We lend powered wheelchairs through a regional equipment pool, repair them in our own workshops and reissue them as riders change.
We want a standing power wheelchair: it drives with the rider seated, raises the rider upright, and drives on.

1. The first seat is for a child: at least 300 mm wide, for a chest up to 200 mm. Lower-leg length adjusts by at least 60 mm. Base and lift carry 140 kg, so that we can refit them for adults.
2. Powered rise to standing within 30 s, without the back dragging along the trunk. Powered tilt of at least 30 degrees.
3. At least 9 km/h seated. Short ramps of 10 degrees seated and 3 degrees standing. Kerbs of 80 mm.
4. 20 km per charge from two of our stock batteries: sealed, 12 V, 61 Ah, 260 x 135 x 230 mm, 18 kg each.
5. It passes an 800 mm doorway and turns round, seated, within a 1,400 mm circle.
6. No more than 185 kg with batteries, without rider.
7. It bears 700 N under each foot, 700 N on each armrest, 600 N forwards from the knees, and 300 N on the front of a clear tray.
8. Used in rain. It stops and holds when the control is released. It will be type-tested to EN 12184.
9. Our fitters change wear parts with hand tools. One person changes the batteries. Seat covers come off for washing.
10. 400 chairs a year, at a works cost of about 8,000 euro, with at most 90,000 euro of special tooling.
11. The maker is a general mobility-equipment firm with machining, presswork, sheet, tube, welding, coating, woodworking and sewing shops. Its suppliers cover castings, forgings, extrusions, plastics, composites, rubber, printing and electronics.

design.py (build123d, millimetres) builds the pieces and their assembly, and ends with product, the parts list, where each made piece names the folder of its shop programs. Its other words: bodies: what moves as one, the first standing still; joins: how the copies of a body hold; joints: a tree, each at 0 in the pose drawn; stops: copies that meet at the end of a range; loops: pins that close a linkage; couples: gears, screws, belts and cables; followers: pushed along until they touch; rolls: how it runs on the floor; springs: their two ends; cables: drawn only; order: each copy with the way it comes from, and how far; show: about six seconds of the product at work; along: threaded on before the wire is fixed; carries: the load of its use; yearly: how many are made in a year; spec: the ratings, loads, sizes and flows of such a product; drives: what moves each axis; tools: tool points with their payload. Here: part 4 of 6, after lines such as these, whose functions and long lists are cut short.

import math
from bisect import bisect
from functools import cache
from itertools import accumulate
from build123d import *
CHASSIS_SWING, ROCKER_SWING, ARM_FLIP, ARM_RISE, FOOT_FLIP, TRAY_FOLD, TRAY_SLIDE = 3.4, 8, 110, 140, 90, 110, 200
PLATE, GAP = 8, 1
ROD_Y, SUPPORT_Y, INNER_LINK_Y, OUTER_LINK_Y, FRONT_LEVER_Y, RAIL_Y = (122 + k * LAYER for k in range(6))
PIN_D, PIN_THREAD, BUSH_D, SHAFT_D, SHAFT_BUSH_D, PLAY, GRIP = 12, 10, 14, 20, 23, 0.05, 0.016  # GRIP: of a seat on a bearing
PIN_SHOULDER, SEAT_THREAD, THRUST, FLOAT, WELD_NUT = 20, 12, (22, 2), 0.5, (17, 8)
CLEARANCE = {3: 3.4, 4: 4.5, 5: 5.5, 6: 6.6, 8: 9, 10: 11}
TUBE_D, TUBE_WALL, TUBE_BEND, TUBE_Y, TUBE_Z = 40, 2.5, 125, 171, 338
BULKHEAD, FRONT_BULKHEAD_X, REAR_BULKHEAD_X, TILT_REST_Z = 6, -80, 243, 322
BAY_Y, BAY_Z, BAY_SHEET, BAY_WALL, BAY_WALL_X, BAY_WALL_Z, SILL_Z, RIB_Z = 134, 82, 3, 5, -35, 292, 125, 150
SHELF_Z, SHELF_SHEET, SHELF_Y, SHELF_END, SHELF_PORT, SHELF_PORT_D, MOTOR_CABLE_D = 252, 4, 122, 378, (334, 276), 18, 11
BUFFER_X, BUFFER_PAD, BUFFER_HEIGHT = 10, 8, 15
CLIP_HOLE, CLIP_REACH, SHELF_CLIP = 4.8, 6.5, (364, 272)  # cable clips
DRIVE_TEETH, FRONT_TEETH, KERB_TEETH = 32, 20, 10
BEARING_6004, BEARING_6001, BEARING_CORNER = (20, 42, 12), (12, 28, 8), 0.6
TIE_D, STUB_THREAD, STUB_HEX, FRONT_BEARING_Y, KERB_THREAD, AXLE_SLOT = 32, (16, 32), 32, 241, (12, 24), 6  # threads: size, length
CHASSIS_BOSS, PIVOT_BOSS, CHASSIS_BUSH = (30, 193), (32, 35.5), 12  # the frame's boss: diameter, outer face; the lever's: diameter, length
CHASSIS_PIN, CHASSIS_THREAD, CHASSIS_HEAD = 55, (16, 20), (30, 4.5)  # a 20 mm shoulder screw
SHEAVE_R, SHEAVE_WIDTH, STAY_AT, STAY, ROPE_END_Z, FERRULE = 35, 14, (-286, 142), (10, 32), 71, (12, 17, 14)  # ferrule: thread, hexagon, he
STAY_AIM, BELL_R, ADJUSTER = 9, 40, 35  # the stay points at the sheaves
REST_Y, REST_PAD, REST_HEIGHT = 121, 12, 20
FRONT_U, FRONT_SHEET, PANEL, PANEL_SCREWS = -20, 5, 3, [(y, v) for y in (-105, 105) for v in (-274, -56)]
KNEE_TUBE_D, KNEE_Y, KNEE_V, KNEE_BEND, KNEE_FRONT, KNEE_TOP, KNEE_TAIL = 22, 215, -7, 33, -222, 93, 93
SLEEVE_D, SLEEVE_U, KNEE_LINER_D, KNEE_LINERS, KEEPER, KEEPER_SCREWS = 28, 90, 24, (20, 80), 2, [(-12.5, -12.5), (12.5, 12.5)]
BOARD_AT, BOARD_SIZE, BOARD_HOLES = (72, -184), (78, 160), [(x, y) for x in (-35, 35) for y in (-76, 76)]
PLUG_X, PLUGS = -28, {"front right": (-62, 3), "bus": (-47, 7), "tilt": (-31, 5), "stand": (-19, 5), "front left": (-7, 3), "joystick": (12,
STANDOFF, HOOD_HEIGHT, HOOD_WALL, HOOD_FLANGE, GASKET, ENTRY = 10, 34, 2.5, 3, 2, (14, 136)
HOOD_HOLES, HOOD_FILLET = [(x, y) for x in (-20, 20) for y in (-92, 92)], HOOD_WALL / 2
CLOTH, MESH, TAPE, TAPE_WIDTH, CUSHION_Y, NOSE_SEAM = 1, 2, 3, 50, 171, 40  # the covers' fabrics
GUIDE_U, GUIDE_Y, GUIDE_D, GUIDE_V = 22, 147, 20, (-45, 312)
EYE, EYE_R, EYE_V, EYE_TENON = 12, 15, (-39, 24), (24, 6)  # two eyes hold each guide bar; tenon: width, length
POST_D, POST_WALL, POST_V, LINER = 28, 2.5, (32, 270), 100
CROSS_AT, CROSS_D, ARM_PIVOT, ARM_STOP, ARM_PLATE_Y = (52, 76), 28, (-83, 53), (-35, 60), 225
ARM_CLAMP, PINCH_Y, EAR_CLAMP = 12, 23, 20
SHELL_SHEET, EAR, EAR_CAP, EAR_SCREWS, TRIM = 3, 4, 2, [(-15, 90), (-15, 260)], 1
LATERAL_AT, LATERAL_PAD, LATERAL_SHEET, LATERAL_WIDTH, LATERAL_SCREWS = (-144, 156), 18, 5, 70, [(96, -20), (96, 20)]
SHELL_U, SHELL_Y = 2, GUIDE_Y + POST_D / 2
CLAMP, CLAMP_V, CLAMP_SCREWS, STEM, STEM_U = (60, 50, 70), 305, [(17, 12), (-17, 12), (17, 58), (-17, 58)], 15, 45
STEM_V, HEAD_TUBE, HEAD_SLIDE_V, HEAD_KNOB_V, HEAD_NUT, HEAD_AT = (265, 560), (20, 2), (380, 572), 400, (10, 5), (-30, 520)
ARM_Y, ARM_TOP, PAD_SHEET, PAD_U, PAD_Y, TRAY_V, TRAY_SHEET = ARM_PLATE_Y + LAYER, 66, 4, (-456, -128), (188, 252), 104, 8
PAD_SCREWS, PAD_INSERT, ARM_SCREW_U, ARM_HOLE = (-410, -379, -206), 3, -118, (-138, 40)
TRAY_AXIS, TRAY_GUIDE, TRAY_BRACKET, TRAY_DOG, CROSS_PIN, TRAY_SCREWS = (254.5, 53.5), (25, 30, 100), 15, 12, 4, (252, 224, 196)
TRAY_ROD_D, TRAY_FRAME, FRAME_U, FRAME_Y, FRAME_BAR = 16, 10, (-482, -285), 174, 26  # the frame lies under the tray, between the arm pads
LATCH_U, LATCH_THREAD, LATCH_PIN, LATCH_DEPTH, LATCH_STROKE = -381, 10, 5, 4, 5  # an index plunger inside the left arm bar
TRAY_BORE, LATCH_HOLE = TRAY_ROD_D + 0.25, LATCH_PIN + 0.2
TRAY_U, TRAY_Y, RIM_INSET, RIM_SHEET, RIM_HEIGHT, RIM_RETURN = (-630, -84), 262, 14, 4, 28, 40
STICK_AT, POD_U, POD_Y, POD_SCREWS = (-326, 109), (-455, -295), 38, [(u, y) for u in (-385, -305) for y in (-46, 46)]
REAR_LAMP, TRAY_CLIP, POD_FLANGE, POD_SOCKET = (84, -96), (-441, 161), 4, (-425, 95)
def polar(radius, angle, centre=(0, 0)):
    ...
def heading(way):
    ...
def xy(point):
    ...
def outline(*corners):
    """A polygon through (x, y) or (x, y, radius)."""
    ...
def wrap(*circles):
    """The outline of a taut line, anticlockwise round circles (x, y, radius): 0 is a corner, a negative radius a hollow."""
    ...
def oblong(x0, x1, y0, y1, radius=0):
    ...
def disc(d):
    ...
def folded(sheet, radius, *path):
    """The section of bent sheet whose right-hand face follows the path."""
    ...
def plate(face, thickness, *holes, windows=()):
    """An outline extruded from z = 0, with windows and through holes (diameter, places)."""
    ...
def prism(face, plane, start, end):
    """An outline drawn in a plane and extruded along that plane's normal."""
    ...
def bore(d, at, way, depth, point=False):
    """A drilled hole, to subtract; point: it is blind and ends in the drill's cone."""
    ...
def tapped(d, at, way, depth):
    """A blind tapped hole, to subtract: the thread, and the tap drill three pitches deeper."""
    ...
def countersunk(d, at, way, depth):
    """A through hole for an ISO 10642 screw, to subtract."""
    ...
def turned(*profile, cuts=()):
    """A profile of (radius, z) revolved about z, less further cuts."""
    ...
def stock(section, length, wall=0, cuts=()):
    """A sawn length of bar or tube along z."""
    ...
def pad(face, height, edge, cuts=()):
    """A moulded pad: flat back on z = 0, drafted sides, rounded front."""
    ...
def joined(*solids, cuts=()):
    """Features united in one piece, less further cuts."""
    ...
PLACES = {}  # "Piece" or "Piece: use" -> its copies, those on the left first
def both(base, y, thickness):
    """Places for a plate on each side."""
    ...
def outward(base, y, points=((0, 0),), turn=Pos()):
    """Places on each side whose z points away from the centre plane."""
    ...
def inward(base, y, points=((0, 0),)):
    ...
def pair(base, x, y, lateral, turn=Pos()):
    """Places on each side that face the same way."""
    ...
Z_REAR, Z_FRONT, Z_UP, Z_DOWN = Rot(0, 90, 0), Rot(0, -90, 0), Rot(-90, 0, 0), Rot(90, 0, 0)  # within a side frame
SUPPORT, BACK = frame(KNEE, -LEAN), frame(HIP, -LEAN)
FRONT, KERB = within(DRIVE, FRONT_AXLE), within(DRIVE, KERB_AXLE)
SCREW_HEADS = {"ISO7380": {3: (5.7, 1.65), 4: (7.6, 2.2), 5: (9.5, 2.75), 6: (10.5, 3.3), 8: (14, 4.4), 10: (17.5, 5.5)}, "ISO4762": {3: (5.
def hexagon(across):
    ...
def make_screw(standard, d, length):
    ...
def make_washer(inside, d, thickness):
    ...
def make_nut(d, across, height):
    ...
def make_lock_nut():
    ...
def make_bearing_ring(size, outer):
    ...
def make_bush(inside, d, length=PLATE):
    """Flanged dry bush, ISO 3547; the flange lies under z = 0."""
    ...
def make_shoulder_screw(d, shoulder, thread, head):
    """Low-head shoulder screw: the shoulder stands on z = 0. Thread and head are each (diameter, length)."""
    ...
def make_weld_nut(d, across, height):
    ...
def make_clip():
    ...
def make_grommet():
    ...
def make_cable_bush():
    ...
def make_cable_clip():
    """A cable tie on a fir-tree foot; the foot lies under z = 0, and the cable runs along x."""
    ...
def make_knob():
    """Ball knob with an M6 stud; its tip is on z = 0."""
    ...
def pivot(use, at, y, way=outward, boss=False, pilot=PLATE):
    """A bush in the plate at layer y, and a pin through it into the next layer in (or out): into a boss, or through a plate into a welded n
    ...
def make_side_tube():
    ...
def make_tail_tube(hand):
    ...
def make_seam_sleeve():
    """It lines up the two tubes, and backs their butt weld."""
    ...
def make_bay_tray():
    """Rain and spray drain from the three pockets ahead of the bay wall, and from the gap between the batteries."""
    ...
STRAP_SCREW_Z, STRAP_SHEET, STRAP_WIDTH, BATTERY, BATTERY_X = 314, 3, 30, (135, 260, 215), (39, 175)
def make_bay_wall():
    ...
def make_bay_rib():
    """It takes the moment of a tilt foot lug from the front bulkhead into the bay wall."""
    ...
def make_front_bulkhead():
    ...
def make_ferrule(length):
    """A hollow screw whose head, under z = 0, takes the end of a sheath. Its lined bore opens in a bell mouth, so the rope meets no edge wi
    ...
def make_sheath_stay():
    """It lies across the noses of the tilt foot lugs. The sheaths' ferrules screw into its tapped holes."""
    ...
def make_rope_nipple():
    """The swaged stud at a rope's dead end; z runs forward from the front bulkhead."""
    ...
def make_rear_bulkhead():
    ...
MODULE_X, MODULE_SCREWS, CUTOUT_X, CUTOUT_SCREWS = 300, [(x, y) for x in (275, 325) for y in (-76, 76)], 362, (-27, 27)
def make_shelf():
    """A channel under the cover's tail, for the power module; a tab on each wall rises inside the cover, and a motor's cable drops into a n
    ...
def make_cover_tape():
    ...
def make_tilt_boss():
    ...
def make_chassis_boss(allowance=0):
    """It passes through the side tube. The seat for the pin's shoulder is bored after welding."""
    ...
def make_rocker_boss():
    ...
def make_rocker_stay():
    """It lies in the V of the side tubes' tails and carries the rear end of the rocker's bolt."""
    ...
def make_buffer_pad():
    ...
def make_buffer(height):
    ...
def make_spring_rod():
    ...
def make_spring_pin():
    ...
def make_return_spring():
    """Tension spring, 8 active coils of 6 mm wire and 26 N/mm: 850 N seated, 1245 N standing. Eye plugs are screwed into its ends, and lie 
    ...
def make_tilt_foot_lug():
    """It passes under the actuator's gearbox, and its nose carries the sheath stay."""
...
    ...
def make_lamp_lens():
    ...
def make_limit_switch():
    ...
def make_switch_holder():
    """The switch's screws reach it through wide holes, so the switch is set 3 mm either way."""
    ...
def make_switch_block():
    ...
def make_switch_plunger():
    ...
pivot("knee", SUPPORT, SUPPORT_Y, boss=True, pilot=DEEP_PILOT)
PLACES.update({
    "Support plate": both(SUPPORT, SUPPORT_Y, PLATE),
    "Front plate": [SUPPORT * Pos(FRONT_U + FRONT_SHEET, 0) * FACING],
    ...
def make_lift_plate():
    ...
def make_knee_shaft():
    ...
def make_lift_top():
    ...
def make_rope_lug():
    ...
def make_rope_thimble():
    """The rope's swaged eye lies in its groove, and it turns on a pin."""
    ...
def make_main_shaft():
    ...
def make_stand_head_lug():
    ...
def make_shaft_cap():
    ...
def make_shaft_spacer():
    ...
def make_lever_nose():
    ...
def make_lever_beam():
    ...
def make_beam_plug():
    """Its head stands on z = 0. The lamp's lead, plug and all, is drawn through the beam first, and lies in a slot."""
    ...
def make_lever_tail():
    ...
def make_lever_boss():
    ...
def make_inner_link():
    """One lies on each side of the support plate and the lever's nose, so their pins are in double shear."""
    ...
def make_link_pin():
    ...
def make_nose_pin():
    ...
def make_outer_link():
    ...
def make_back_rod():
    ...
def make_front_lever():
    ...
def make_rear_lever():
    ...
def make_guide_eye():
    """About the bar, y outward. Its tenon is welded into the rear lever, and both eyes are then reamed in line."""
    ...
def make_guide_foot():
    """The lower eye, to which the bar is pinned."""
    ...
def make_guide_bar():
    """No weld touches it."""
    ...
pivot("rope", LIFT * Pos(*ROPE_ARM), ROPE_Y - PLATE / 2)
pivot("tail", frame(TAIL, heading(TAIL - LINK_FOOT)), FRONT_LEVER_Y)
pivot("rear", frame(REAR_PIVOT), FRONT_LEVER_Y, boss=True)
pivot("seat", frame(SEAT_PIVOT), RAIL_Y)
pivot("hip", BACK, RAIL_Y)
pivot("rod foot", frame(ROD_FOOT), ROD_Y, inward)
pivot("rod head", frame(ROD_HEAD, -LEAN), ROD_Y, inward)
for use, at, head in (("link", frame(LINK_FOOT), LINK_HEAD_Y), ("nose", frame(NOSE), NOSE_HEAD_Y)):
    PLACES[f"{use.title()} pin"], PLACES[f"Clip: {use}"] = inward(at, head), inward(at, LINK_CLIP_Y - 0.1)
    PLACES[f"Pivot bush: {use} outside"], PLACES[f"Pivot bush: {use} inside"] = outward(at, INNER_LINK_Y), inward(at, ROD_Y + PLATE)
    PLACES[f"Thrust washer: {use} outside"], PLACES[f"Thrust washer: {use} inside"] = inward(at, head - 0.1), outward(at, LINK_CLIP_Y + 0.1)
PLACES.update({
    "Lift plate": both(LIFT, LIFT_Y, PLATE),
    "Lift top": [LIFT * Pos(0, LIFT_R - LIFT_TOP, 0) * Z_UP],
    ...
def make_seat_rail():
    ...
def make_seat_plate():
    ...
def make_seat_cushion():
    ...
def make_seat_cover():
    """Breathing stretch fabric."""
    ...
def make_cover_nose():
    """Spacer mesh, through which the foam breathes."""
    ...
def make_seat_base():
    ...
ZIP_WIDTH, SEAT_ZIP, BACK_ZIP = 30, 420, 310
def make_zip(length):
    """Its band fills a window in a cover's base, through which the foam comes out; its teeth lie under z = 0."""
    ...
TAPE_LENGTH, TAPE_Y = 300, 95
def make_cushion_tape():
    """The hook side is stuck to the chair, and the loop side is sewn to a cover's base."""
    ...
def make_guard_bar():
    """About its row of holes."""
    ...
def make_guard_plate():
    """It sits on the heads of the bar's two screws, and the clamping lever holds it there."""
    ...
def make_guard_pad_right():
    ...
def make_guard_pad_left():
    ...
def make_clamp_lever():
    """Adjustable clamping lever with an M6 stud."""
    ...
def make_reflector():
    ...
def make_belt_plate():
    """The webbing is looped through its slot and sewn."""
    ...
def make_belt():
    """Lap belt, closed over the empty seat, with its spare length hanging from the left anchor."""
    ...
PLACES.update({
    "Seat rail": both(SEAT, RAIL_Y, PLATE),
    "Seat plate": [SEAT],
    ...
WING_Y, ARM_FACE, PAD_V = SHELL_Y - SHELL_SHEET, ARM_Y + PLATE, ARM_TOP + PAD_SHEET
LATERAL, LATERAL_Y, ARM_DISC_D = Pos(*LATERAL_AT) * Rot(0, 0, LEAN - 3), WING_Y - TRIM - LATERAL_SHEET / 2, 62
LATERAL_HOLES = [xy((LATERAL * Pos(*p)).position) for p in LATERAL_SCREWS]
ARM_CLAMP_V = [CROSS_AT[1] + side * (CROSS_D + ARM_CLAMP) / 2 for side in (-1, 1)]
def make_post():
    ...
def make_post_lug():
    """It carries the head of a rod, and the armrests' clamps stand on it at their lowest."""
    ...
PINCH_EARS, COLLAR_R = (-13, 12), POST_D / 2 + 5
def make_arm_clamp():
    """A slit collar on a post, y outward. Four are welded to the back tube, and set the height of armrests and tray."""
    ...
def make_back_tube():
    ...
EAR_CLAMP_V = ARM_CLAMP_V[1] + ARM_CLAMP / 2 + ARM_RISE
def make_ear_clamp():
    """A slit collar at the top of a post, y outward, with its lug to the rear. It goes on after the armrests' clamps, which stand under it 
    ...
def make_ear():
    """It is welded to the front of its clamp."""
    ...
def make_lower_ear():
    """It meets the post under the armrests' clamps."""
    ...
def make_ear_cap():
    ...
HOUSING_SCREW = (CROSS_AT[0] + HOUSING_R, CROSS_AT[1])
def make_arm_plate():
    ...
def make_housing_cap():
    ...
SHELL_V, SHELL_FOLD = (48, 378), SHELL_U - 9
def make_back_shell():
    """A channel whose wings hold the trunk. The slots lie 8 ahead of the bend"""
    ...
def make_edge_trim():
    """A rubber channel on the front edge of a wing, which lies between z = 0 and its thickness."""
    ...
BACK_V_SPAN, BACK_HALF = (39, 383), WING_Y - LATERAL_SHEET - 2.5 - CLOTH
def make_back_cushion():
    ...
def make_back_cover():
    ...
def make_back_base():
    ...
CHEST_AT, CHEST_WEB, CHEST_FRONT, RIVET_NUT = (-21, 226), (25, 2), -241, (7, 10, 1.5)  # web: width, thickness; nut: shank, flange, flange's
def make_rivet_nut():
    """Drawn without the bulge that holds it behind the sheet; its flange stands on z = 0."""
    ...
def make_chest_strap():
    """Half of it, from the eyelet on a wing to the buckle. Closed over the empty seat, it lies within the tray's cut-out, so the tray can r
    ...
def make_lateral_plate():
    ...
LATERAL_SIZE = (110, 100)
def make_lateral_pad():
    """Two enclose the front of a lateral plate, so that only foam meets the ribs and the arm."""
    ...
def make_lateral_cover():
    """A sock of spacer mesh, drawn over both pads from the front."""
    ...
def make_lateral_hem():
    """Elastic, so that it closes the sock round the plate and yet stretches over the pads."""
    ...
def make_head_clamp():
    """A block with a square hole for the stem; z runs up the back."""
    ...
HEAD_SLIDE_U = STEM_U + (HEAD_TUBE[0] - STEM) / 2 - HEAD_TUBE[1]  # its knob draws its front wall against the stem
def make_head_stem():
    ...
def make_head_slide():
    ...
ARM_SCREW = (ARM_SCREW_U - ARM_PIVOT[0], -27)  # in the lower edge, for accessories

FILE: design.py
@cache
def make_arm_bar():
    """About its pivot. The tail bears under the stop screw, and the ear meets it when the arm is up."""
    top, front, r = ARM_TOP - ARM_PIVOT[1], PAD_U[0] - TRAY_BRACKET - ARM_PIVOT[0], ARM_DISC_D / 2
    stop = Vector(*ARM_STOP) - Vector(*ARM_PIVOT)
    under, flipped = stop.Y - SCREW_HEADS["ISO4762"][8][0] / 2, heading(stop) + ARM_FLIP
    flank = [xy(polar(SCREW_HEADS["ISO4762"][8][0] / 2, flipped + 90, xy(polar(reach, flipped)))) for reach in (0, 55)]
    with BuildSketch() as face:
        Circle(r)
        add(outline((0, top), (front, top), (front, -10, 4), (ARM_SCREW[0] - 10, ARM_SCREW[1]), (0, ARM_SCREW[1])))
        add(outline((0, under), (56, under, 3), (56, under - 10, 5), (10, -r + 3)))
        add(outline(flank[0], (*flank[1], 2), (-43, 40, 3), (-43, 0)))
    bar = plate(face.sketch, PLATE, (BUSH_D, [(0, 0)]), (6, [Vector(*ARM_HOLE) - Vector(*ARM_PIVOT)]), (LATCH_THREAD, [Vector(LATCH_U, TRAY_AXIS[1]) - Vector(*ARM_PIVOT)]))
    return joined(bar, cuts=[tapped(5, (*ARM_SCREW, PLATE / 2), (0, 1, 0), 9)])


@cache
def make_hinge_ring():
    """The seat of the hinge's cap; the lead-in at its mouth lets the O-ring pass."""
    seat, r = CAP_SEAT[0] / 2, ARM_DISC_D / 2 - 2
    return turned((seat, 0), (r, 0), (r, PLATE), (CAP_MOUTH_R, PLATE), (seat, PLATE - CAP_LEAD))


@cache
def make_hinge_cap():
    """A flat disc over the armrest's pivot, whose socket shows in the middle."""
    r, plug = ARM_DISC_D / 2 - 2, cap_plug()
    return turned(*plug, (r, 0), (r, 1.5), (r - 1, 2.5), (6, 2.5), (6, -0.5), (plug[0][0], -0.5))


@cache
def make_pad_plate():
    half = (PAD_Y[1] - PAD_Y[0]) / 2 - 2
    return plate(oblong(*PAD_U, -half, half, 8), PAD_SHEET, (CLEARANCE[4], [(u, 0) for u in PAD_SCREWS]))


def insert_outline():
    return wrap((PAD_SCREWS[0] - 10, 0, 14), (PAD_SCREWS[-1] + 30, 0, 14))


@cache
def make_pad_insert():
    return plate(insert_outline(), PAD_INSERT, (4, [(u, 0) for u in PAD_SCREWS]))


@cache
def make_arm_pad():
    half = (PAD_Y[1] - PAD_Y[0]) / 2
    recess = [prism(insert_outline(), Plane.XY, 0, PAD_INSERT), *[bore(6, (u, 0, 0), (0, 0, 1), PAD_INSERT + 2) for u in PAD_SCREWS]]
    return pad(oblong(PAD_U[0] + 2, PAD_U[1], -half, half, 24), TRAY_V - PAD_V, 10, cuts=recess)


def latch_hole(start, depth, point=False):
    """From the inner side, in the guide and in the rod."""
    return bore(LATCH_HOLE, (start, 0, LATCH_U - PAD_U[0]), (-1, 0, 0), depth, point)


@cache
def make_tray_guide():
    width, height, length = TRAY_GUIDE
    half, below = width / 2, height - width / 2
    return stock(oblong(-half, half, -below, half), length, cuts=[bore(TRAY_BORE, (0, 0, 0), (0, 0, 1), length), bore(6, (0, -below, length / 2), (0, 1, 0), below), latch_hole(half, half)])


LATCH_BODY = 9


@cache
def make_tray_latch():
    """The plunger's body; its thread lies under z = 0."""
    r, hole = LATCH_THREAD / 2, LATCH_PIN + PLAY
    return joined(turned((0, -PLATE), (r, -PLATE), (r, LATCH_BODY), (0, LATCH_BODY)), prism(hexagon(12), Plane.XY, 0, 6), cuts=[bore(hole, (0, 0, -PLATE), (0, 0, 1), PLATE + LATCH_BODY)])


@cache
def make_latch_pin():
    """Its spring drops it into the rod when the tray is home, so that the tray neither slides nor folds while the user stands against it."""
    r, tip, z = LATCH_PIN / 2, ARM_Y - TRAY_AXIS[0] + TRAY_ROD_D / 2 - LATCH_DEPTH, LATCH_BODY
    return turned((0, tip), (r - 0.5, tip), (r, tip + 0.5), (r, z), (6, z), (6, z + 6), (9, z + 8), (9, z + 14, 3), (0, z + 14))


TRAY_ROD, TRAY_HUB = TRAY_GUIDE[2] + TRAY_SLIDE + TRAY_DOG, 12
FRAME_V = TRAY_V - TRAY_FRAME


@cache
def make_tray_rod():
    """From the rear face of the bracket. The bracket and the dog are pinned to it."""
    d = TRAY_ROD_D
    pins = [bore(CROSS_PIN, (-d, 0, -TRAY_BRACKET / 2), (1, 0, 0), 2 * d), bore(CROSS_PIN, (0, -d, TRAY_ROD - TRAY_DOG / 2), (0, 1, 0), 2 * d)]
    return joined(prism(disc(d), Plane.XY, -TRAY_BRACKET, TRAY_ROD), cuts=[*pins, latch_hole(d / 2, LATCH_DEPTH + 0.5, point=True)])


@cache
def make_tray_dog():
    """About the tray's rod, x outward. It ends the slide, and wherever the tray is slid, its heel meets the arm bar at the end of the fold."""
    reach = TRAY_HUB + 3
    heel = polar(reach, TRAY_FOLD - math.degrees(math.acos((3 + ARM_FACE - TRAY_AXIS[0]) / reach)))
    return joined(plate(wrap((0, 0, TRAY_HUB), (*xy(heel), 3)), TRAY_DOG, (TRAY_ROD_D, [(0, 0)])), cuts=[bore(CROSS_PIN, (0, -reach, TRAY_DOG / 2), (0, 1, 0), 2 * reach)])


@cache
def make_tray_bracket():
    """About the tray's rod, x outward."""
    top, r = FRAME_V - TRAY_AXIS[1], TRAY_HUB
    face = wrap((0, 0, r), (r, top, 0), (-68, top, 0), (-68, top - 19, 0), (-r - 8, 13, -8))
    screws = [tapped(6, (y - TRAY_AXIS[0], top, TRAY_BRACKET / 2), (0, -1, 0), 12) for y in TRAY_SCREWS]
    return joined(plate(face, TRAY_BRACKET, (TRAY_ROD_D, [(0, 0)])), cuts=[*screws, bore(CROSS_PIN, (-2 * r, 0, TRAY_BRACKET / 2), (1, 0, 0), 4 * r)])


TRAY_SCREW_U, FRAME_MIDDLE = PAD_U[0] - TRAY_BRACKET / 2, FRAME_Y - FRAME_BAR / 2
FRAME_SCREWS = [(u, side * y) for u, y in ((FRAME_U[0] + FRAME_BAR / 2, 70), (FRAME_U[0] + FRAME_BAR / 2, FRAME_MIDDLE), (FRAME_U[1] - FRAME_BAR / 2, FRAME_MIDDLE)) for side in (1, -1)]


@cache
def make_tray_frame():
    """In plan, y to the right. A bar across and two arms take a lean on the tray to the bracket: 300 N on its front put 14 MPa into the tray and 60 into the bar."""
    (front, rear), inner = FRAME_U, FRAME_Y - FRAME_BAR
    back = front + FRAME_BAR
    face = outline((front, -TRAY_Y, 4), (back, -TRAY_Y, 4), (back, -FRAME_Y, 3), (rear, -FRAME_Y, 10), (rear, -inner, 10), (back, -inner, 20), (back, inner, 20), (rear, inner, 10), (rear, FRAME_Y, 10), (front, FRAME_Y, 16))
    bar = plate(face, TRAY_FRAME, (5, FRAME_SCREWS), (CLIP_HOLE, [(TRAY_CLIP[0], -TRAY_CLIP[1])]))
    return joined(bar, cuts=[countersunk(6, (TRAY_SCREW_U, -y, TRAY_FRAME), (0, 0, -1), TRAY_FRAME) for y in TRAY_SCREWS])


@cache
def make_tray():
    """In plan, y to the right; cut out for the trunk and the joystick."""
    front, rear = TRAY_U
    half = [(front, TRAY_Y, 30), (rear, TRAY_Y, 20), (rear, 190, 20), (-262, 190, 60)]
    face = outline(*half, *[(c[0], -c[1], c[2]) for c in half[::-1]])
    return plate(face, TRAY_SHEET, (CLEARANCE[5], FRAME_SCREWS), (4, POD_SCREWS), windows=[oblong(POD_U[0] - 0.5, POD_U[1] + 0.5, -POD_Y - 0.5, POD_Y + 0.5, 10)])


@cache
def make_tray_rim():
    y, front = TRAY_Y - RIM_INSET + RIM_SHEET, TRAY_U[0] + RIM_INSET - RIM_SHEET
    with BuildPart() as rim:
        extrude(folded(RIM_SHEET, 20, (front + RIM_RETURN, y), (front, y), (front, -y), (front + RIM_RETURN, -y)), RIM_HEIGHT)
        fillet(rim.edges().filter_by(Axis.Y).group_by(Axis.X)[-1].group_by(Axis.Z)[-1], 8)
    return rim.part


POD_TOP = TRAY_V + TRAY_SHEET + POD_FLANGE


@cache
def make_joystick():
    """Pod, flange and sloping display; the bus lead plugs into an M12 power socket in its side."""
    top, slope = TRAY_V + TRAY_SHEET, Pos(-392, POD_TOP - 1, 0) * Rot(0, 0, 158)
    display = slope * Z_DOWN * pad(oblong(0, 104, -46, 46, 14), 14, 5)
    back = slope * Z_UP * prism(oblong(0, 104, -46, 46, 14), Plane.XY, 0, 5)
    pod = [prism(oblong(*POD_U, -POD_Y, POD_Y, 10), Plane.XZ, -top, 26 - top), prism(oblong(POD_U[0] - 5, POD_U[1] + 5, -53, 53, 10), Plane.XZ, -POD_TOP, -top), prism(outline((-400, top), (-452, top), (-452, top + 26)), Plane.XY, -30, 30)]
    screen = slope * Z_DOWN * prism(oblong(38, 92, -34, 34, 3), Plane.XY, 13, 15)
    cuts = [Pos(*STICK_AT) * Solid.make_sphere(14.1), screen, bore(15, (*POD_SOCKET, POD_Y), (0, 0, -1), 8), prism(oblong(-480, -370, -60, 60) - oblong(*POD_U, -POD_Y, POD_Y, 10), Plane.XZ, -top, 8 - top)]
    return joined(*pod, display, back, cuts=cuts + [bore(CLEARANCE[4], (u, top, y), (0, 1, 0), POD_FLANGE) for u, y in POD_SCREWS])


@cache
def make_stick():
    """Gimbal ball, gaiter and ball knob."""
    gaiter = [p for k in range(3) for p in ((19 - 3.5 * k, 14 + 5 * k), (19 - 3.5 * k, 16 + 5 * k), (13 - 3 * k, 18 + 5 * k))]
    with BuildPart() as stick:
        Sphere(14)
        add(turned((0, 0), (6, 0), (6, 13), *gaiter, (5, 34), (0, 34)))
        with Locations((0, 0, 49)):
            Sphere(19)
    return stick.part


pivot("armrest", BACK * Pos(*ARM_PIVOT), ARM_Y)
TRAY_LINE = BACK * Pos(PAD_U[0], TRAY_AXIS[1], TRAY_AXIS[0])
CLAMP_AT = BACK * Pos(SHELL_U, CLAMP_V, 0) * Z_UP
ARM_CLAMPS = outward(BACK, GUIDE_Y, [(GUIDE_U, v) for v in ARM_CLAMP_V], Z_DOWN)
PLACES.update({
    "Post": pair(BACK, GUIDE_U, POST_V[0], GUIDE_Y, Z_UP),
    "Liner: lower": pair(BACK, GUIDE_U, POST_V[0], GUIDE_Y, Z_UP),
    "Liner: upper": pair(BACK, GUIDE_U, POST_V[1] - LINER, GUIDE_Y, Z_UP),
    "Post lug": both(BACK, SUPPORT_Y, PLATE),
    "Back tube": [BACK * Pos(*CROSS_AT, -ARM_PLATE_Y)],
    "Arm clamp": [at * Pos(0, 0, -ARM_CLAMP / 2) for at in ARM_CLAMPS],
    "Cap screw M6x25: arm": [at * Pos(PINCH_EARS[1], PINCH_Y) * Z_REAR for at in ARM_CLAMPS],
    "Ear clamp": outward(BACK, GUIDE_Y, [(GUIDE_U, EAR_CLAMP_V + EAR_CLAMP / 2)], Z_DOWN * Pos(0, 0, -EAR_CLAMP / 2)),
    "Cap screw M6x25: ear": outward(BACK, GUIDE_Y + PINCH_EARS[1], [(GUIDE_U + PINCH_Y, EAR_CLAMP_V + EAR_CLAMP / 2)]),
    "Ear": both(BACK * Pos(*EAR_SCREWS[1]), SHELL_Y, EAR),
    "Lower ear": both(BACK, SHELL_Y, EAR),
    "Ear cap": outward(BACK, SHELL_Y + EAR, EAR_SCREWS),
    "Arm plate": both(BACK, ARM_PLATE_Y, PLATE),
    "Button screw M5x8: housing": pair(BACK, *HOUSING_SCREW, ARM_PLATE_Y + PLATE / 2, Z_REAR),
    "Housing cap": outward(BACK, ARM_PLATE_Y + PLATE, [CROSS_AT]),
    "Countersunk screw M8x20": outward(BACK, ARM_PLATE_Y + PLATE + 12, [CROSS_AT]),
    "Stop screw": outward(BACK, ARM_PLATE_Y + PLATE, [ARM_STOP]),
    "Back shell": [BACK],
    "Edge trim": both(BACK, WING_Y, SHELL_SHEET),
    "Rivet nut": outward(BACK, SHELL_Y, [CHEST_AT]),
    "Chest strap": outward(BACK, SHELL_Y + RIVET_NUT[2], [CHEST_AT]),
    "Button screw M5x12: chest": outward(BACK, SHELL_Y + RIVET_NUT[2] + CHEST_WEB[1], [CHEST_AT]),
    "Button screw M5x16: ear": outward(BACK, SHELL_Y + EAR + EAR_CAP, EAR_SCREWS),
    "Lock nut: ear": inward(BACK, WING_Y, EAR_SCREWS),
    "Cushion tape: back": pair(BACK, SHELL_U - SHELL_SHEET, sum(SHELL_V) / 2, TAPE_Y, FACING * Rot(0, 0, 90)),
    "Back base": [BACK * Pos(SHELL_U - SHELL_SHEET - TAPE, 0) * FACING],
    "Back zip": [BACK * Pos(SHELL_U - SHELL_SHEET - TAPE, sum(BACK_V_SPAN) / 2) * FACING * Rot(0, 0, 90)],
    **dict.fromkeys(("Back cushion", "Back cover"), [BACK * Pos(SHELL_U - SHELL_SHEET - TAPE - CLOTH, 0) * FACING]),
    "Lateral plate": both(BACK * LATERAL, LATERAL_Y - LATERAL_SHEET / 2, LATERAL_SHEET),
    "Washer M5": inward(BACK, WING_Y, LATERAL_HOLES),
    "Button screw M5x10: lateral": outward(BACK, SHELL_Y, LATERAL_HOLES),
    "Lateral pad: outside": outward(BACK * LATERAL, LATERAL_Y),
    "Lateral pad: inside": inward(BACK * LATERAL, LATERAL_Y),
    "Lateral cover": outward(BACK * LATERAL, LATERAL_Y),
    "Lateral hem": pair(BACK * LATERAL, LATERAL_SIZE[0] / 2, 0, LATERAL_Y, Z_REAR),
    "Head clamp": [CLAMP_AT],
    "Button screw M5x12: headrest": [CLAMP_AT * Pos(-SHELL_SHEET, y, v) * Z_FRONT for y, v in CLAMP_SCREWS],
    "Knob: headrest": [BACK * Pos(STEM_U + STEM / 2, v) * Z_REAR for v in (CLAMP_V + CLAMP[2] / 2, HEAD_KNOB_V)],
    "Head stem": [BACK * Pos(STEM_U, STEM_V[0]) * Z_UP],
    "Head slide": [BACK * Pos(HEAD_SLIDE_U, HEAD_SLIDE_V[0]) * Z_UP],
    "Head nut": [BACK * Pos(HEAD_SLIDE_U + HEAD_TUBE[0] / 2, HEAD_KNOB_V) * Z_REAR],
    "Head plug": [BACK * Pos(HEAD_SLIDE_U, HEAD_SLIDE_V[1]) * Z_UP],
    "Head arm": [BACK * Pos(*HEAD_AT) * Z_REAR],
    "Head plate": [BACK * Pos(*HEAD_AT) * FACING],
    "Head pad": [BACK * Pos(*HEAD_AT) * FACING * Pos(0, 0, 4)],
    "Arm bar": both(BACK * Pos(*ARM_PIVOT), ARM_Y, PLATE),
    "Button screw M5x8: arm": pair(BACK * Pos(*ARM_PIVOT), *ARM_SCREW, ARM_Y + PLATE / 2, Z_DOWN),
    "Hinge ring": outward(BACK, ARM_FACE, [ARM_PIVOT]),
    "Hinge cap": outward(BACK, ARM_FACE + PLATE, [ARM_PIVOT]),
    "Cap ring: hinge": outward(BACK, ARM_FACE + PLATE - 3.2, [ARM_PIVOT]),
    "Pad plate": pair(BACK, 0, ARM_TOP, sum(PAD_Y) / 2, Z_UP),
    "Arm pad": pair(BACK, 0, PAD_V, sum(PAD_Y) / 2, Z_UP),
    "Pad insert": pair(BACK, 0, PAD_V, sum(PAD_Y) / 2, Z_UP),
    "Button screw M4x8: arm pad": [at * Pos(u, 0) for at in pair(BACK, 0, ARM_TOP, sum(PAD_Y) / 2, Z_DOWN) for u in PAD_SCREWS],
    "Tray guide": [TRAY_LINE * Z_REAR],
    "Friction screw": [TRAY_LINE * Pos(TRAY_GUIDE[2] / 2, -TRAY_ROD_D / 2 - 8, 0) * Z_DOWN],
    **dict.fromkeys(("Tray latch", "Latch pin"), inward(BACK, ARM_Y, [(LATCH_U, TRAY_AXIS[1])])[:1]),
    "Tray rod": [TRAY_LINE * Z_REAR],
    "Tray dog": [TRAY_LINE * Pos(TRAY_ROD, 0, 0) * FACING],
    "Tray pin: dog": [TRAY_LINE * Pos(TRAY_ROD - TRAY_DOG / 2, TRAY_HUB, 0) * Z_DOWN],
    "Tray bracket": [TRAY_LINE * FACING],
    "Tray pin: bracket": [TRAY_LINE * Pos(-TRAY_BRACKET / 2, 0, -TRAY_HUB)],
    "Tray": [BACK * Pos(0, TRAY_V) * Z_UP],
    "Tray frame": [BACK * Pos(0, FRAME_V) * Z_UP],
    "Countersunk screw M6x20": [BACK * Pos(TRAY_SCREW_U, TRAY_V, y) * Z_UP for y in TRAY_SCREWS],
    "Button screw M5x16: tray": [BACK * Pos(u, TRAY_V + TRAY_SHEET, y) * Z_UP for u, y in FRAME_SCREWS],
    "Cable clip: tray": [BACK * Pos(TRAY_CLIP[0], FRAME_V, TRAY_CLIP[1]) * Z_DOWN * Rot(0, 0, 90)],
    "Tray rim": [BACK * Pos(0, TRAY_V + TRAY_SHEET) * Z_UP],
    "Joystick": [BACK],
    "Stick": [BACK * Pos(*STICK_AT) * Z_UP],
    "Button screw M4x12: joystick": [BACK * Pos(u, POD_TOP, y) * Z_UP for u, y in POD_SCREWS],
})

# ---- Electrics
BATTERY_Z, TERMINAL_Y, MODULE, SHELF_TOP = BAY_Z + BAY_SHEET, 88, (76, 136, 44), SHELF_Z + SHELF_SHEET
MODULE_PLUGS = range(-52, 53, 26)


@cache
def make_battery():
    """260 x 135 x 230 over the terminals. A handle lies across a pocket in the lid on each side of the strap."""
    length, width, height = BATTERY
    pockets = [prism(oblong(-45, 45, y - 26, y + 26, 8), Plane.XY, height - 30, height) - prism(oblong(-45, 45, y - 7, y + 7), Plane.XY, height - 8, height) for y in (-46, 46)]
    return joined(prism(oblong(-width / 2, width / 2, 0, height, 4), Plane.YZ, -length / 2, length / 2), *[bore(18, (0, side * TERMINAL_Y, height), (0, 0, 1), 15) for side in (-1, 1)], cuts=pockets)


TERMINAL_LEADS = {(0, 1): 1, (1, 1): -1, (0, -1): 1, (1, -1): 1}  # (battery, 1 on the left): the way along x that its lead leaves


@cache
def make_terminal_boot():
    return turned((8.7, 0), (11.5, 0), (11.5, 18, 2), (0, 18), (0, 15.5), (8.7, 15.5), cuts=[bore(7.5, (0, 0, 8), (1, 0, 0), 12)])


STRAP_X, STRAP_Z = (BAY_WALL_X + BAY_WALL, REAR_BULKHEAD_X), BATTERY_Z + BATTERY[2]


@cache
def make_battery_strap():
    (front, rear), top = STRAP_X, STRAP_SCREW_Z + 9
    with BuildPart() as strap:
        add(prism(folded(STRAP_SHEET, STRAP_SHEET, (front, top), (front, STRAP_Z), (rear, STRAP_Z), (rear, top)), Plane.XZ, -STRAP_WIDTH / 2, STRAP_WIDTH / 2))
        add(bore(CLEARANCE[5], (front, 0, STRAP_SCREW_Z), (1, 0, 0), rear - front), mode=Mode.SUBTRACT)
    return strap.part


@cache
def make_power_module():
    """Die-cast case with fins, and a row of latching sockets."""
    length, width, height = MODULE
    base = plate(oblong(-length / 2, length / 2, -83, 83, 6), 4, (CLEARANCE[4], [(x - MODULE_X, y) for x, y in MODULE_SCREWS]))
    fins = [prism(oblong(2, length / 2 - 4, y - 1.5, y + 1.5), Plane.XY, height, height + 6) for y in range(-60, 61, 10)]
    plugs = [prism(oblong(-32, -12, y - 11, y + 11, 3), Plane.XY, height, height + 10) for y in MODULE_PLUGS]
    return joined(base, prism(oblong(-length / 2, length / 2, -width / 2, width / 2, 6), Plane.XY, 4, height), *fins, *plugs)


@cache
def make_cutout():
    return joined(plate(oblong(-14, 14, -34, 34, 5), 4, (CLEARANCE[4], [(0, y) for y in CUTOUT_SCREWS])), prism(oblong(-14, 14, -20, 20, 3), Plane.XY, 4, 30), bore(10, (0, 0, 30), (0, 0, 1), 6))


@cache
def make_seat_board():
    width, length = BOARD_SIZE
    return plate(oblong(-width / 2, width / 2, -length / 2, length / 2), 1.6, (3.2, BOARD_HOLES))


def about_board(margin, end=0, radius=3):
    """The board's outline with a margin, and more at its ends."""
    x, y = BOARD_SIZE[0] / 2 + margin, BOARD_SIZE[1] / 2 + margin + end
    return oblong(-x, x, -y, y, radius)


def entry_outline(margin):
    x, y = (size / 2 + margin for size in ENTRY)
    return oblong(PLUG_X - x, PLUG_X + x, -y, y, 4 + margin)


@cache
def hood_body(wall):
    """The hood's outside, or with a wall its inside."""
    with BuildPart() as body:
        extrude(Pos(0, 0, GASKET) * about_board(2 + HOOD_WALL - wall, radius=6 - wall), HOOD_HEIGHT - GASKET - wall, taper=1.5)
        fillet(body.faces().sort_by(Axis.Z)[-1].edges(), HOOD_FILLET + HOOD_WALL - wall)
    return body.part


@cache
def make_board_hood():
    """A shut box over the board. Its feet limit the squeeze of the gasket."""
    top = GASKET + HOOD_FLANGE
    with BuildPart() as hood:
        add(hood_body(0))
        extrude(Pos(0, 0, GASKET) * about_board(9, 9, 8), HOOD_FLANGE, taper=1.5)
        shoulder = min(hood.faces().filter_by(Plane.XY), key=lambda face: abs(face.center().Z - top))
        fillet(shoulder.inner_wires()[0].edges(), HOOD_FILLET)
        add([bore(8, (*p, 0), (0, 0, 1), GASKET) for p in HOOD_HOLES])
        add(hood_body(HOOD_WALL), mode=Mode.SUBTRACT)
        add(prism(entry_outline(0), Plane.XY, top, HOOD_HEIGHT), mode=Mode.SUBTRACT)
        add([bore(CLEARANCE[4], (*p, 0), (0, 0, 1), top) for p in HOOD_HOLES], mode=Mode.SUBTRACT)
    return hood.part


@cache
def make_hood_gasket():
    """Drawn as it is before the hood squeezes it by a third."""
    return plate(about_board(7.5, radius=9), 1.5 * GASKET, windows=[about_board(2, radius=3.5)])


@cache
def make_cable_entry():
    """A split rubber grommet: the plugs pass the hood's window, and it closes round their leads."""
    inner, top = HOOD_HEIGHT - HOOD_WALL, HOOD_HEIGHT + 4
    layers = [prism(entry_outline(margin), Plane.XY, low, high) for margin, low, high in ((0.8, inner - 1.5, inner), (0, inner, HOOD_HEIGHT), (3, HOOD_HEIGHT, top))]
    return joined(*layers, cuts=[bore(d + 0.2, (PLUG_X, v, inner - 2), (0, 0, 1), 10) for v, d in PLUGS.values()])


BOARD_BASE = SUPPORT * Pos(FRONT_U + FRONT_SHEET, BOARD_AT[1], BOARD_AT[0]) * Z_REAR
BOARD_Z = STANDOFF - FRONT_SHEET
PLACES.update({
    "Battery": [Pos(x, 0, BATTERY_Z) for x in BATTERY_X],
    "Battery strap": [Pos()],
    "Terminal boot": [Pos(BATTERY_X[k], -side * TERMINAL_Y, BATTERY_Z + BATTERY[2]) * Rot(0, 0, 90 - 90 * leaving) for (k, side), leaving in TERMINAL_LEADS.items()],
    "Button screw M5x8: strap": [Pos(x + way_in * STRAP_SHEET, 0, STRAP_SCREW_Z) * turn for x, way_in, turn in zip(STRAP_X, (1, -1), (Z_REAR, Z_FRONT))],
    "Power module": [Pos(MODULE_X, 0, SHELF_TOP)],
    "Cutout": [Pos(CUTOUT_X, 0, SHELF_TOP)],
    "Button screw M4x8: shelf": [Pos(*p, SHELF_TOP + 4) for p in MODULE_SCREWS + [(CUTOUT_X, y) for y in CUTOUT_SCREWS]],
    "Standoff": [BOARD_BASE * Pos(*p, -FRONT_SHEET) for p in BOARD_HOLES],
    "Seat board": [BOARD_BASE * Pos(0, 0, BOARD_Z)],
    "Button screw M3x8: board": [BOARD_BASE * Pos(*p, BOARD_Z + 1.6) for p in BOARD_HOLES],
    "Board hood": [BOARD_BASE],
    "Hood gasket": [BOARD_BASE],
    "Cable entry": [BOARD_BASE],
    "Washer M4": [BOARD_BASE * Pos(*p, GASKET + HOOD_FLANGE) for p in HOOD_HOLES],
    "Button screw M4x10: hood": [BOARD_BASE * Pos(*p, GASKET + HOOD_FLANGE + 0.8) for p in HOOD_HOLES],
})


def placed(name, piece):
    """All copies of a piece."""
    return [at * piece for key, places in PLACES.items() if key.partition(":")[0] == name for at in places]


if __name__ == "__main__":
    assembly = Compound(children=[
        *placed("Rear bulkhead", make_rear_bulkhead()),  # Rear bulkhead
        *placed("Bay tray", make_bay_tray()),  # Bay tray
        *placed("Bay wall", make_bay_wall()),  # Bay wall
        *placed("Front bulkhead", make_front_bulkhead()),  # Front bulkhead
        *placed("Side tube", make_side_tube()),  # Side tube
        *placed("Seam sleeve", make_seam_sleeve()),  # Seam sleeve
        *placed("Tail tube left", make_tail_tube(1)),  # Tail tube left
        *placed("Tail tube right", make_tail_tube(-1)),  # Tail tube right
        *placed("Side tube plug", make_tube_plug(TUBE_D, TUBE_WALL)),  # Side tube plug
        *placed("Shelf", make_shelf()),  # Shelf
        *placed("Bay rib", make_bay_rib()),  # Bay rib
        *placed("Rocker stay", make_rocker_stay()),  # Rocker stay
        *placed("Tilt boss", make_tilt_boss()),  # Tilt boss
        *placed("Chassis boss", make_chassis_boss()),  # Chassis boss
        *placed("Rocker boss", make_rocker_boss()),  # Rocker boss
        *placed("Buffer pad", make_buffer_pad()),  # Buffer pad
        *placed("Buffer", make_buffer(BUFFER_HEIGHT)),  # Buffer
        *placed("Spring rod", make_spring_rod()),  # Spring rod
        *placed("Return spring", make_return_spring()),  # Return spring
        *placed("Tilt foot lug", make_tilt_foot_lug()),  # Tilt foot lug
        *placed("Sheath stay", make_sheath_stay()),  # Sheath stay
        *placed("Battery cover", make_battery_cover()),  # Battery cover
        *placed("Cover tape", make_cover_tape()),  # Cover tape
        *placed("Cable clip", make_cable_clip()),  # Cable clip
        *placed("Grommet", make_grommet()),  # Grommet
        *placed("Sheath stop", make_ferrule(STAY[0])),  # Sheath stop
        *placed("Nut M8", make_nut(8, 13, 6.8)),  # Nut M8
        *placed("Rocker", make_rocker()),  # Rocker
        *placed("Rocker hub", make_rocker_hub()),  # Rocker hub
        *placed("Rubber bush", make_rubber_bush(True)),  # Rubber bush
        *placed("Rubber bush core", make_rubber_bush(False)),  # Rubber bush core
        *placed("Rocker sleeve", make_rocker_sleeve()),  # Rocker sleeve
        *placed("Rocker bolt", make_screw("ISO4762", 16, 140)),  # Rocker bolt
        *placed("Barrel", make_barrel()),  # Barrel
        *placed("Barrel cap", make_barrel_cap()),  # Barrel cap
        *placed("Fork left", make_fork_left()),  # Fork left
        *placed("Fork right", make_fork_right()),  # Fork right
        *placed("Swivel stem", make_swivel_stem()),  # Swivel stem
        *placed("Swivel spacer", make_swivel_spacer()),  # Swivel spacer
        *placed("Axle washer", make_axle_washer()),  # Axle washer
        *placed("Button screw M8x16", make_screw("ISO7380", 8, 16)),  # Button screw M8x16
        *placed("Caster axle", make_caster_axle()),  # Caster axle
        *placed("Caster hub", make_caster_hub()),  # Caster hub
        *placed("Caster tyre", make_caster_tyre()),  # Caster tyre
        *placed("Caster cap", make_caster_cap()),  # Caster cap
        *placed("Caster spacer", make_caster_spacer()),  # Caster spacer
        *placed("Washer M8", make_washer(8.4, 16, 1.6)),  # Washer M8
        *placed("Bearing 6004 inner", make_bearing_ring(BEARING_6004, False)),  # Bearing 6004 inner
        *placed("Bearing 6001 inner", make_bearing_ring(BEARING_6001, False)),  # Bearing 6001 inner
        *placed("Bearing 6004 outer", make_bearing_ring(BEARING_6004, True)),  # Bearing 6004 outer
        *placed("Bearing 6001 outer", make_bearing_ring(BEARING_6001, True)),  # Bearing 6001 outer
        *placed("Pivot bush", make_bush(PIN_D, BUSH_D)),  # Pivot bush
        *placed("Pivot pin", make_shoulder_screw(PIN_D, PIN_SHOULDER, (PIN_THREAD, WELD_NUT[1]), (20, 4))),  # Pivot pin
        *placed("Thrust washer", make_washer(PIN_D + 0.2, *THRUST)),  # Thrust washer
        *placed("Weld nut", make_weld_nut(PIN_THREAD, *WELD_NUT)),  # Weld nut

        *placed("Drive lever", make_drive_lever()),  # Drive lever
        *placed("Lever channel", make_lever_channel()),  # Lever channel
        *placed("Lever cap", make_lever_cap()),  # Lever cap
        *placed("Pivot boss", make_pivot_boss()),  # Pivot boss
        *placed("Chassis bush", make_bush(SHAFT_D, SHAFT_BUSH_D, CHASSIS_BUSH)),  # Chassis bush
        *placed("Chassis pin", make_shoulder_screw(SHAFT_D, CHASSIS_PIN, CHASSIS_THREAD, CHASSIS_HEAD)),  # Chassis pin
        *placed("Front stub", make_front_stub()),  # Front stub
        *placed("Spring pin", make_spring_pin()),  # Spring pin
        *placed("Lever tie", make_lever_tie()),  # Lever tie
        *placed("Rope sheave", make_rope_sheave()),  # Rope sheave
        *placed("Tie pin", stock(disc(CROSS_PIN), TIE_D + 8)),  # Tie pin
        *placed("Gearmotor left", make_gearmotor_left()),  # Gearmotor left
        *placed("Gearmotor right", make_gearmotor_right()),  # Gearmotor right
        *placed("Release arm", make_release_arm()),  # Release arm
        *placed("Button screw M8x20", make_screw("ISO7380", 8, 20)),  # Button screw M8x20
        *placed("Drive shaft", make_drive_shaft()),  # Drive shaft
        *placed("Key", make_key()),  # Key
        *placed("Sprocket hub", make_sprocket_hub()),  # Sprocket hub
        *placed("Drive sprocket", make_drive_sprocket()),  # Drive sprocket
        *placed("Button screw M6x12", make_screw("ISO7380", 6, 12)),  # Button screw M6x12
        *placed("Front chain", make_chain(FRONT_TEETH, FRONT)),  # Front chain
        *placed("Kerb chain", make_chain(KERB_TEETH, KERB)),  # Kerb chain
        *placed("Kerb sprocket", make_kerb_sprocket()),  # Kerb sprocket
        *placed("Kerb wheel", make_kerb_wheel()),  # Kerb wheel
        *placed("Kerb tyre", make_kerb_tyre()),  # Kerb tyre
        *placed("Button screw M4x10", make_screw("ISO7380", 4, 10)),  # Button screw M4x10
        *placed("Rope nipple", make_rope_nipple()),  # Rope nipple
        *placed("Kerb pin", make_kerb_pin()),  # Kerb pin
        *placed("Washer M12", make_washer(13, 24, 2.5)),  # Washer M12
        *placed("Nut M12", make_nut(12, 18, 10.8)),  # Nut M12
        *placed("Guard spacer", make_guard_spacer()),  # Guard spacer
        *placed("Chain guard left", make_chain_guard_left()),  # Chain guard left
        *placed("Chain guard right", make_chain_guard_right()),  # Chain guard right
        *placed("Lower guard left", make_lower_guard_left()),  # Lower guard left
        *placed("Lower guard right", make_lower_guard_right()),  # Lower guard right
        *placed("Button screw M6x40", make_screw("ISO7380", 6, 40)),  # Button screw M6x40
        *placed("Centre rim", make_centre_rim()),  # Centre rim
        *placed("Centre tyre", make_centre_tyre()),  # Centre tyre
        *placed("Centre ring", make_centre_ring()),  # Centre ring
        *placed("Wide washer M8", make_washer(8.4, 24, 2)),  # Wide washer M8
        *placed("Hub cap", make_hub_cap()),  # Hub cap
        *placed("Cap ring", make_cap_ring()),  # Cap ring
        *placed("Front rim", make_front_rim()),  # Front rim
        *placed("Front tyre", make_front_tyre()),  # Front tyre
        *placed("Front ring", make_front_ring()),  # Front ring
        *placed("Front sprocket", make_front_sprocket()),  # Front sprocket
        *placed("Button screw M6x20", make_screw("ISO7380", 6, 20)),  # Button screw M6x20
        *placed("Button screw M4x12", make_screw("ISO7380", 4, 12)),  # Button screw M4x12
        *placed("Front spacer", make_front_spacer()),  # Front spacer
        *placed("Axle bolt", make_screw("ISO4017", 8, 16)),  # Axle bolt
        *placed("Fender left", make_fender_left()),  # Fender left
        *placed("Fender right", make_fender_right()),  # Fender right
        *placed("Fender cheek", make_fender_cheek()),  # Fender cheek
        *placed("Fender spacer", make_fender_spacer()),  # Fender spacer
        *placed("Button screw M5x35", make_screw("ISO7380", 5, 35)),  # Button screw M5x35
        *placed("Button screw M5x45", make_screw("ISO7380", 5, 45)),  # Button screw M5x45
        *placed("Stand actuator", make_actuator_case(STAND_CLOSED)),  # Stand actuator
        *placed("Stand ram", make_actuator_ram(STAND_CLOSED)),  # Stand ram
        *placed("Stand gas spring", make_gas_tube(STAND_CLOSED)),  # Stand gas spring
        *placed("Stand gas rod", make_gas_rod(STAND_CLOSED)),  # Stand gas rod
        *placed("Stand ball stud", make_ball_stud()),  # Stand ball stud
        *placed("Actuator pin", make_actuator_pin()),  # Actuator pin
        *placed("Clip", make_clip()),  # Clip
        *placed("Tilt actuator", make_actuator_case(round(TILT_LENGTH))),  # Tilt actuator
        *placed("Tilt ram", make_actuator_ram(round(TILT_LENGTH))),  # Tilt ram
        *placed("Tilt gas spring", make_gas_tube(round(TILT_LENGTH))),  # Tilt gas spring
        *placed("Tilt gas rod", make_gas_rod(round(TILT_LENGTH))),  # Tilt gas rod
        *placed("Tilt ball stud", make_ball_stud()),  # Tilt ball stud
        *placed("Tilt arm", make_tilt_arm()),  # Tilt arm
        *placed("Tilt beam", make_tilt_beam()),  # Tilt beam
        *placed("Tilt head lug", make_tilt_head_lug()),  # Tilt head lug
        *placed("Rest pad", make_rest_pad()),  # Rest pad
        *placed("Seat buffer", make_buffer(REST_HEIGHT)),  # Seat buffer
        *placed("Support shim", make_support_shim()),  # Support shim
        *placed("Support bolt", make_screw("ISO7380", *SUPPORT_BOLT)),  # Support bolt
        *placed("Support plate", make_support_plate()),  # Support plate
        *placed("Front plate", make_front_plate()),  # Front plate
        *placed("Front panel", make_front_panel()),  # Front panel
        *placed("Button screw M5x8", make_screw("ISO7380", 5, 8)),  # Button screw M5x8
        *placed("Rope stop", make_rope_stop()),  # Rope stop
        *placed("Rope adjuster", make_ferrule(ADJUSTER)),  # Rope adjuster
        *placed("Adjuster nut", make_nut(12, 18, 6)),  # Adjuster nut
        *placed("Foot tube", make_foot_tube()),  # Foot tube
        *placed("Stand foot lug", make_stand_foot_lug()),  # Stand foot lug
        *placed("Foot bracket left", make_foot_bracket_left()),  # Foot bracket left
        *placed("Foot bracket right", make_foot_bracket_right()),  # Foot bracket right
        *placed("Foot rod", make_foot_rod()),  # Foot rod
        *placed("Foot spacer", make_foot_spacer()),  # Foot spacer
        *placed("Wide washer M6", make_washer(6.4, 18, 1.6)),  # Wide washer M6
        *placed("Footplate left", make_footplate_left()),  # Footplate left
        *placed("Footplate right", make_footplate_right()),  # Footplate right
        *placed("Mat left", make_mat_left()),  # Mat left
        *placed("Mat right", make_mat_right()),  # Mat right
        *placed("Socket bracket", make_socket_bracket()),  # Socket bracket
        *placed("Knee socket", make_knee_socket()),  # Knee socket
        *placed("Knee sleeve", make_knee_sleeve()),  # Knee sleeve
        *placed("Socket liner", make_washer(KNEE_TUBE_D + 0.4, KNEE_LINER_D - 0.1, KNEE_LINERS[0])),  # Socket liner
        *placed("Sleeve liner", make_washer(KNEE_TUBE_D + 0.4, KNEE_LINER_D - 0.1, KNEE_LINERS[1])),  # Sleeve liner
        *placed("Liner keeper", make_liner_keeper()),  # Liner keeper
        *placed("Button screw M3x8", make_screw("ISO7380", 3, 8)),  # Button screw M3x8
        *placed("Knob", make_knob()),  # Knob
        *placed("Knee tube", make_knee_tube()),  # Knee tube
        *placed("Knee tube plug", make_tube_plug(KNEE_TUBE_D, 2)),  # Knee tube plug
        *placed("Knee plate", make_knee_plate()),  # Knee plate
        *placed("Knee insert", make_knee_insert()),  # Knee insert
        *placed("Button screw M6x8", make_screw("ISO7380", 6, 8)),  # Button screw M6x8
        *placed("Knee pad", make_knee_pad()),  # Knee pad
        *placed("Lamp", make_lamp()),  # Lamp
        *placed("Lamp lens", make_lamp_lens()),  # Lamp lens
        *placed("Limit switch", make_limit_switch()),  # Limit switch
        *placed("Switch plunger", make_switch_plunger()),  # Switch plunger
        *placed("Switch holder", make_switch_holder()),  # Switch holder
        *placed("Switch block", make_switch_block()),  # Switch block
        *placed("Cap screw M3x40", make_screw("ISO4762", 3, 40)),  # Cap screw M3x40
        *placed("Lift plate", make_lift_plate()),  # Lift plate
        *placed("Lift top", make_lift_top()),  # Lift top
        *placed("Knee shaft", make_knee_shaft()),  # Knee shaft
        *placed("Rope lug", make_rope_lug()),  # Rope lug
        *placed("Rope thimble", make_rope_thimble()),  # Rope thimble
        *placed("Main shaft", make_main_shaft()),  # Main shaft
        *placed("Stand head lug", make_stand_head_lug()),  # Stand head lug
        *placed("Shaft bush", make_bush(SHAFT_D, SHAFT_BUSH_D)),  # Shaft bush
        *placed("Shaft spacer", make_shaft_spacer()),  # Shaft spacer
        *placed("Shaft cap", make_shaft_cap()),  # Shaft cap
        *placed("Countersunk screw M8x16", make_screw("ISO10642", 8, 16)),  # Countersunk screw M8x16
        *placed("Lever nose", make_lever_nose()),  # Lever nose
        *placed("Lever beam", make_lever_beam()),  # Lever beam
        *placed("Beam plug", make_beam_plug()),  # Beam plug
        *placed("Lever tail", make_lever_tail()),  # Lever tail
        *placed("Lever boss", make_lever_boss()),  # Lever boss
        *placed("Inner link", make_inner_link()),  # Inner link
        *placed("Outer link", make_outer_link()),  # Outer link
        *placed("Link pin", make_link_pin()),  # Link pin
        *placed("Nose pin", make_nose_pin()),  # Nose pin
        *placed("Front lever", make_front_lever()),  # Front lever
        *placed("Rear lever", make_rear_lever()),  # Rear lever
        *placed("Guide bar", make_guide_bar()),  # Guide bar
        *placed("Guide foot", make_guide_foot()),  # Guide foot
        *placed("Guide eye", make_guide_eye()),  # Guide eye
        *placed("Guide pin", stock(disc(CROSS_PIN), 2 * EYE_R)),  # Guide pin
        *placed("Back rod", make_back_rod()),  # Back rod
        *placed("Seat rail", make_seat_rail()),  # Seat rail
        *placed("Seat plate", make_seat_plate()),  # Seat plate
        *placed("Button screw M6x10", make_screw("ISO7380", 6, 10)),  # Button screw M6x10
        *placed("Cable bush", make_cable_bush()),  # Cable bush
        *placed("Seat cushion", make_seat_cushion()),  # Seat cushion
        *placed("Seat cover", make_seat_cover()),  # Seat cover
        *placed("Cover nose", make_cover_nose()),  # Cover nose
        *placed("Seat base", make_seat_base()),  # Seat base
        *placed("Seat zip", make_zip(SEAT_ZIP)),  # Seat zip
        *placed("Cushion tape", make_cushion_tape()),  # Cushion tape
        *placed("Guard bar", make_guard_bar()),  # Guard bar
        *placed("Countersunk screw M6x35", make_screw("ISO10642", 6, 35)),  # Countersunk screw M6x35
        *placed("Guard plate", make_guard_plate()),  # Guard plate
        *placed("Guard pad right", make_guard_pad_right()),  # Guard pad right
        *placed("Guard pad left", make_guard_pad_left()),  # Guard pad left
        *placed("Cap screw M6x35", make_screw("ISO4762", 6, 35)),  # Cap screw M6x35
        *placed("Clamp lever", make_clamp_lever()),  # Clamp lever
        *placed("Reflector", make_reflector()),  # Reflector
        *placed("Belt", make_belt()),  # Belt
        *placed("Belt plate", make_belt_plate()),  # Belt plate
        *placed("Post", make_post()),  # Post
        *placed("Liner", make_washer(GUIDE_D + 0.25, POST_D - 2 * POST_WALL - 0.1, LINER)),  # Liner
        *placed("Post lug", make_post_lug()),  # Post lug
        *placed("Back tube", make_back_tube()),  # Back tube
        *placed("Arm clamp", make_arm_clamp()),  # Arm clamp
        *placed("Cap screw M6x25", make_screw("ISO4762", 6, 25)),  # Cap screw M6x25
        *placed("Ear clamp", make_ear_clamp()),  # Ear clamp
        *placed("Ear", make_ear()),  # Ear
        *placed("Lower ear", make_lower_ear()),  # Lower ear
        *placed("Ear cap", make_ear_cap()),  # Ear cap
        *placed("Arm plate", make_arm_plate()),  # Arm plate
        *placed("Housing cap", make_housing_cap()),  # Housing cap
        *placed("Countersunk screw M8x20", make_screw("ISO10642", 8, 20)),  # Countersunk screw M8x20
        *placed("Stop screw", make_screw("ISO4762", 8, 8)),  # Stop screw
        *placed("Back shell", make_back_shell()),  # Back shell
        *placed("Edge trim", make_edge_trim()),  # Edge trim
        *placed("Rivet nut", make_rivet_nut()),  # Rivet nut
        *placed("Chest strap", make_chest_strap()),  # Chest strap
        *placed("Lock nut", make_lock_nut()),  # Lock nut
        *placed("Back cushion", make_back_cushion()),  # Back cushion
        *placed("Back cover", make_back_cover()),  # Back cover
        *placed("Back base", make_back_base()),  # Back base
        *placed("Back zip", make_zip(BACK_ZIP)),  # Back zip
        *placed("Lateral plate", make_lateral_plate()),  # Lateral plate
        *placed("Washer M5", make_washer(5.3, 10, 1)),  # Washer M5
        *placed("Washer M4", make_washer(4.3, 9, 0.8)),  # Washer M4
        *placed("Button screw M5x10", make_screw("ISO7380", 5, 10)),  # Button screw M5x10
        *placed("Lateral pad", make_lateral_pad()),  # Lateral pad
        *placed("Lateral cover", make_lateral_cover()),  # Lateral cover
        *placed("Lateral hem", make_lateral_hem()),  # Lateral hem
        *placed("Head clamp", make_head_clamp()),  # Head clamp
        *placed("Button screw M5x12", make_screw("ISO7380", 5, 12)),  # Button screw M5x12
        *placed("Head stem", make_head_stem()),  # Head stem
        *placed("Head slide", make_head_slide()),  # Head slide
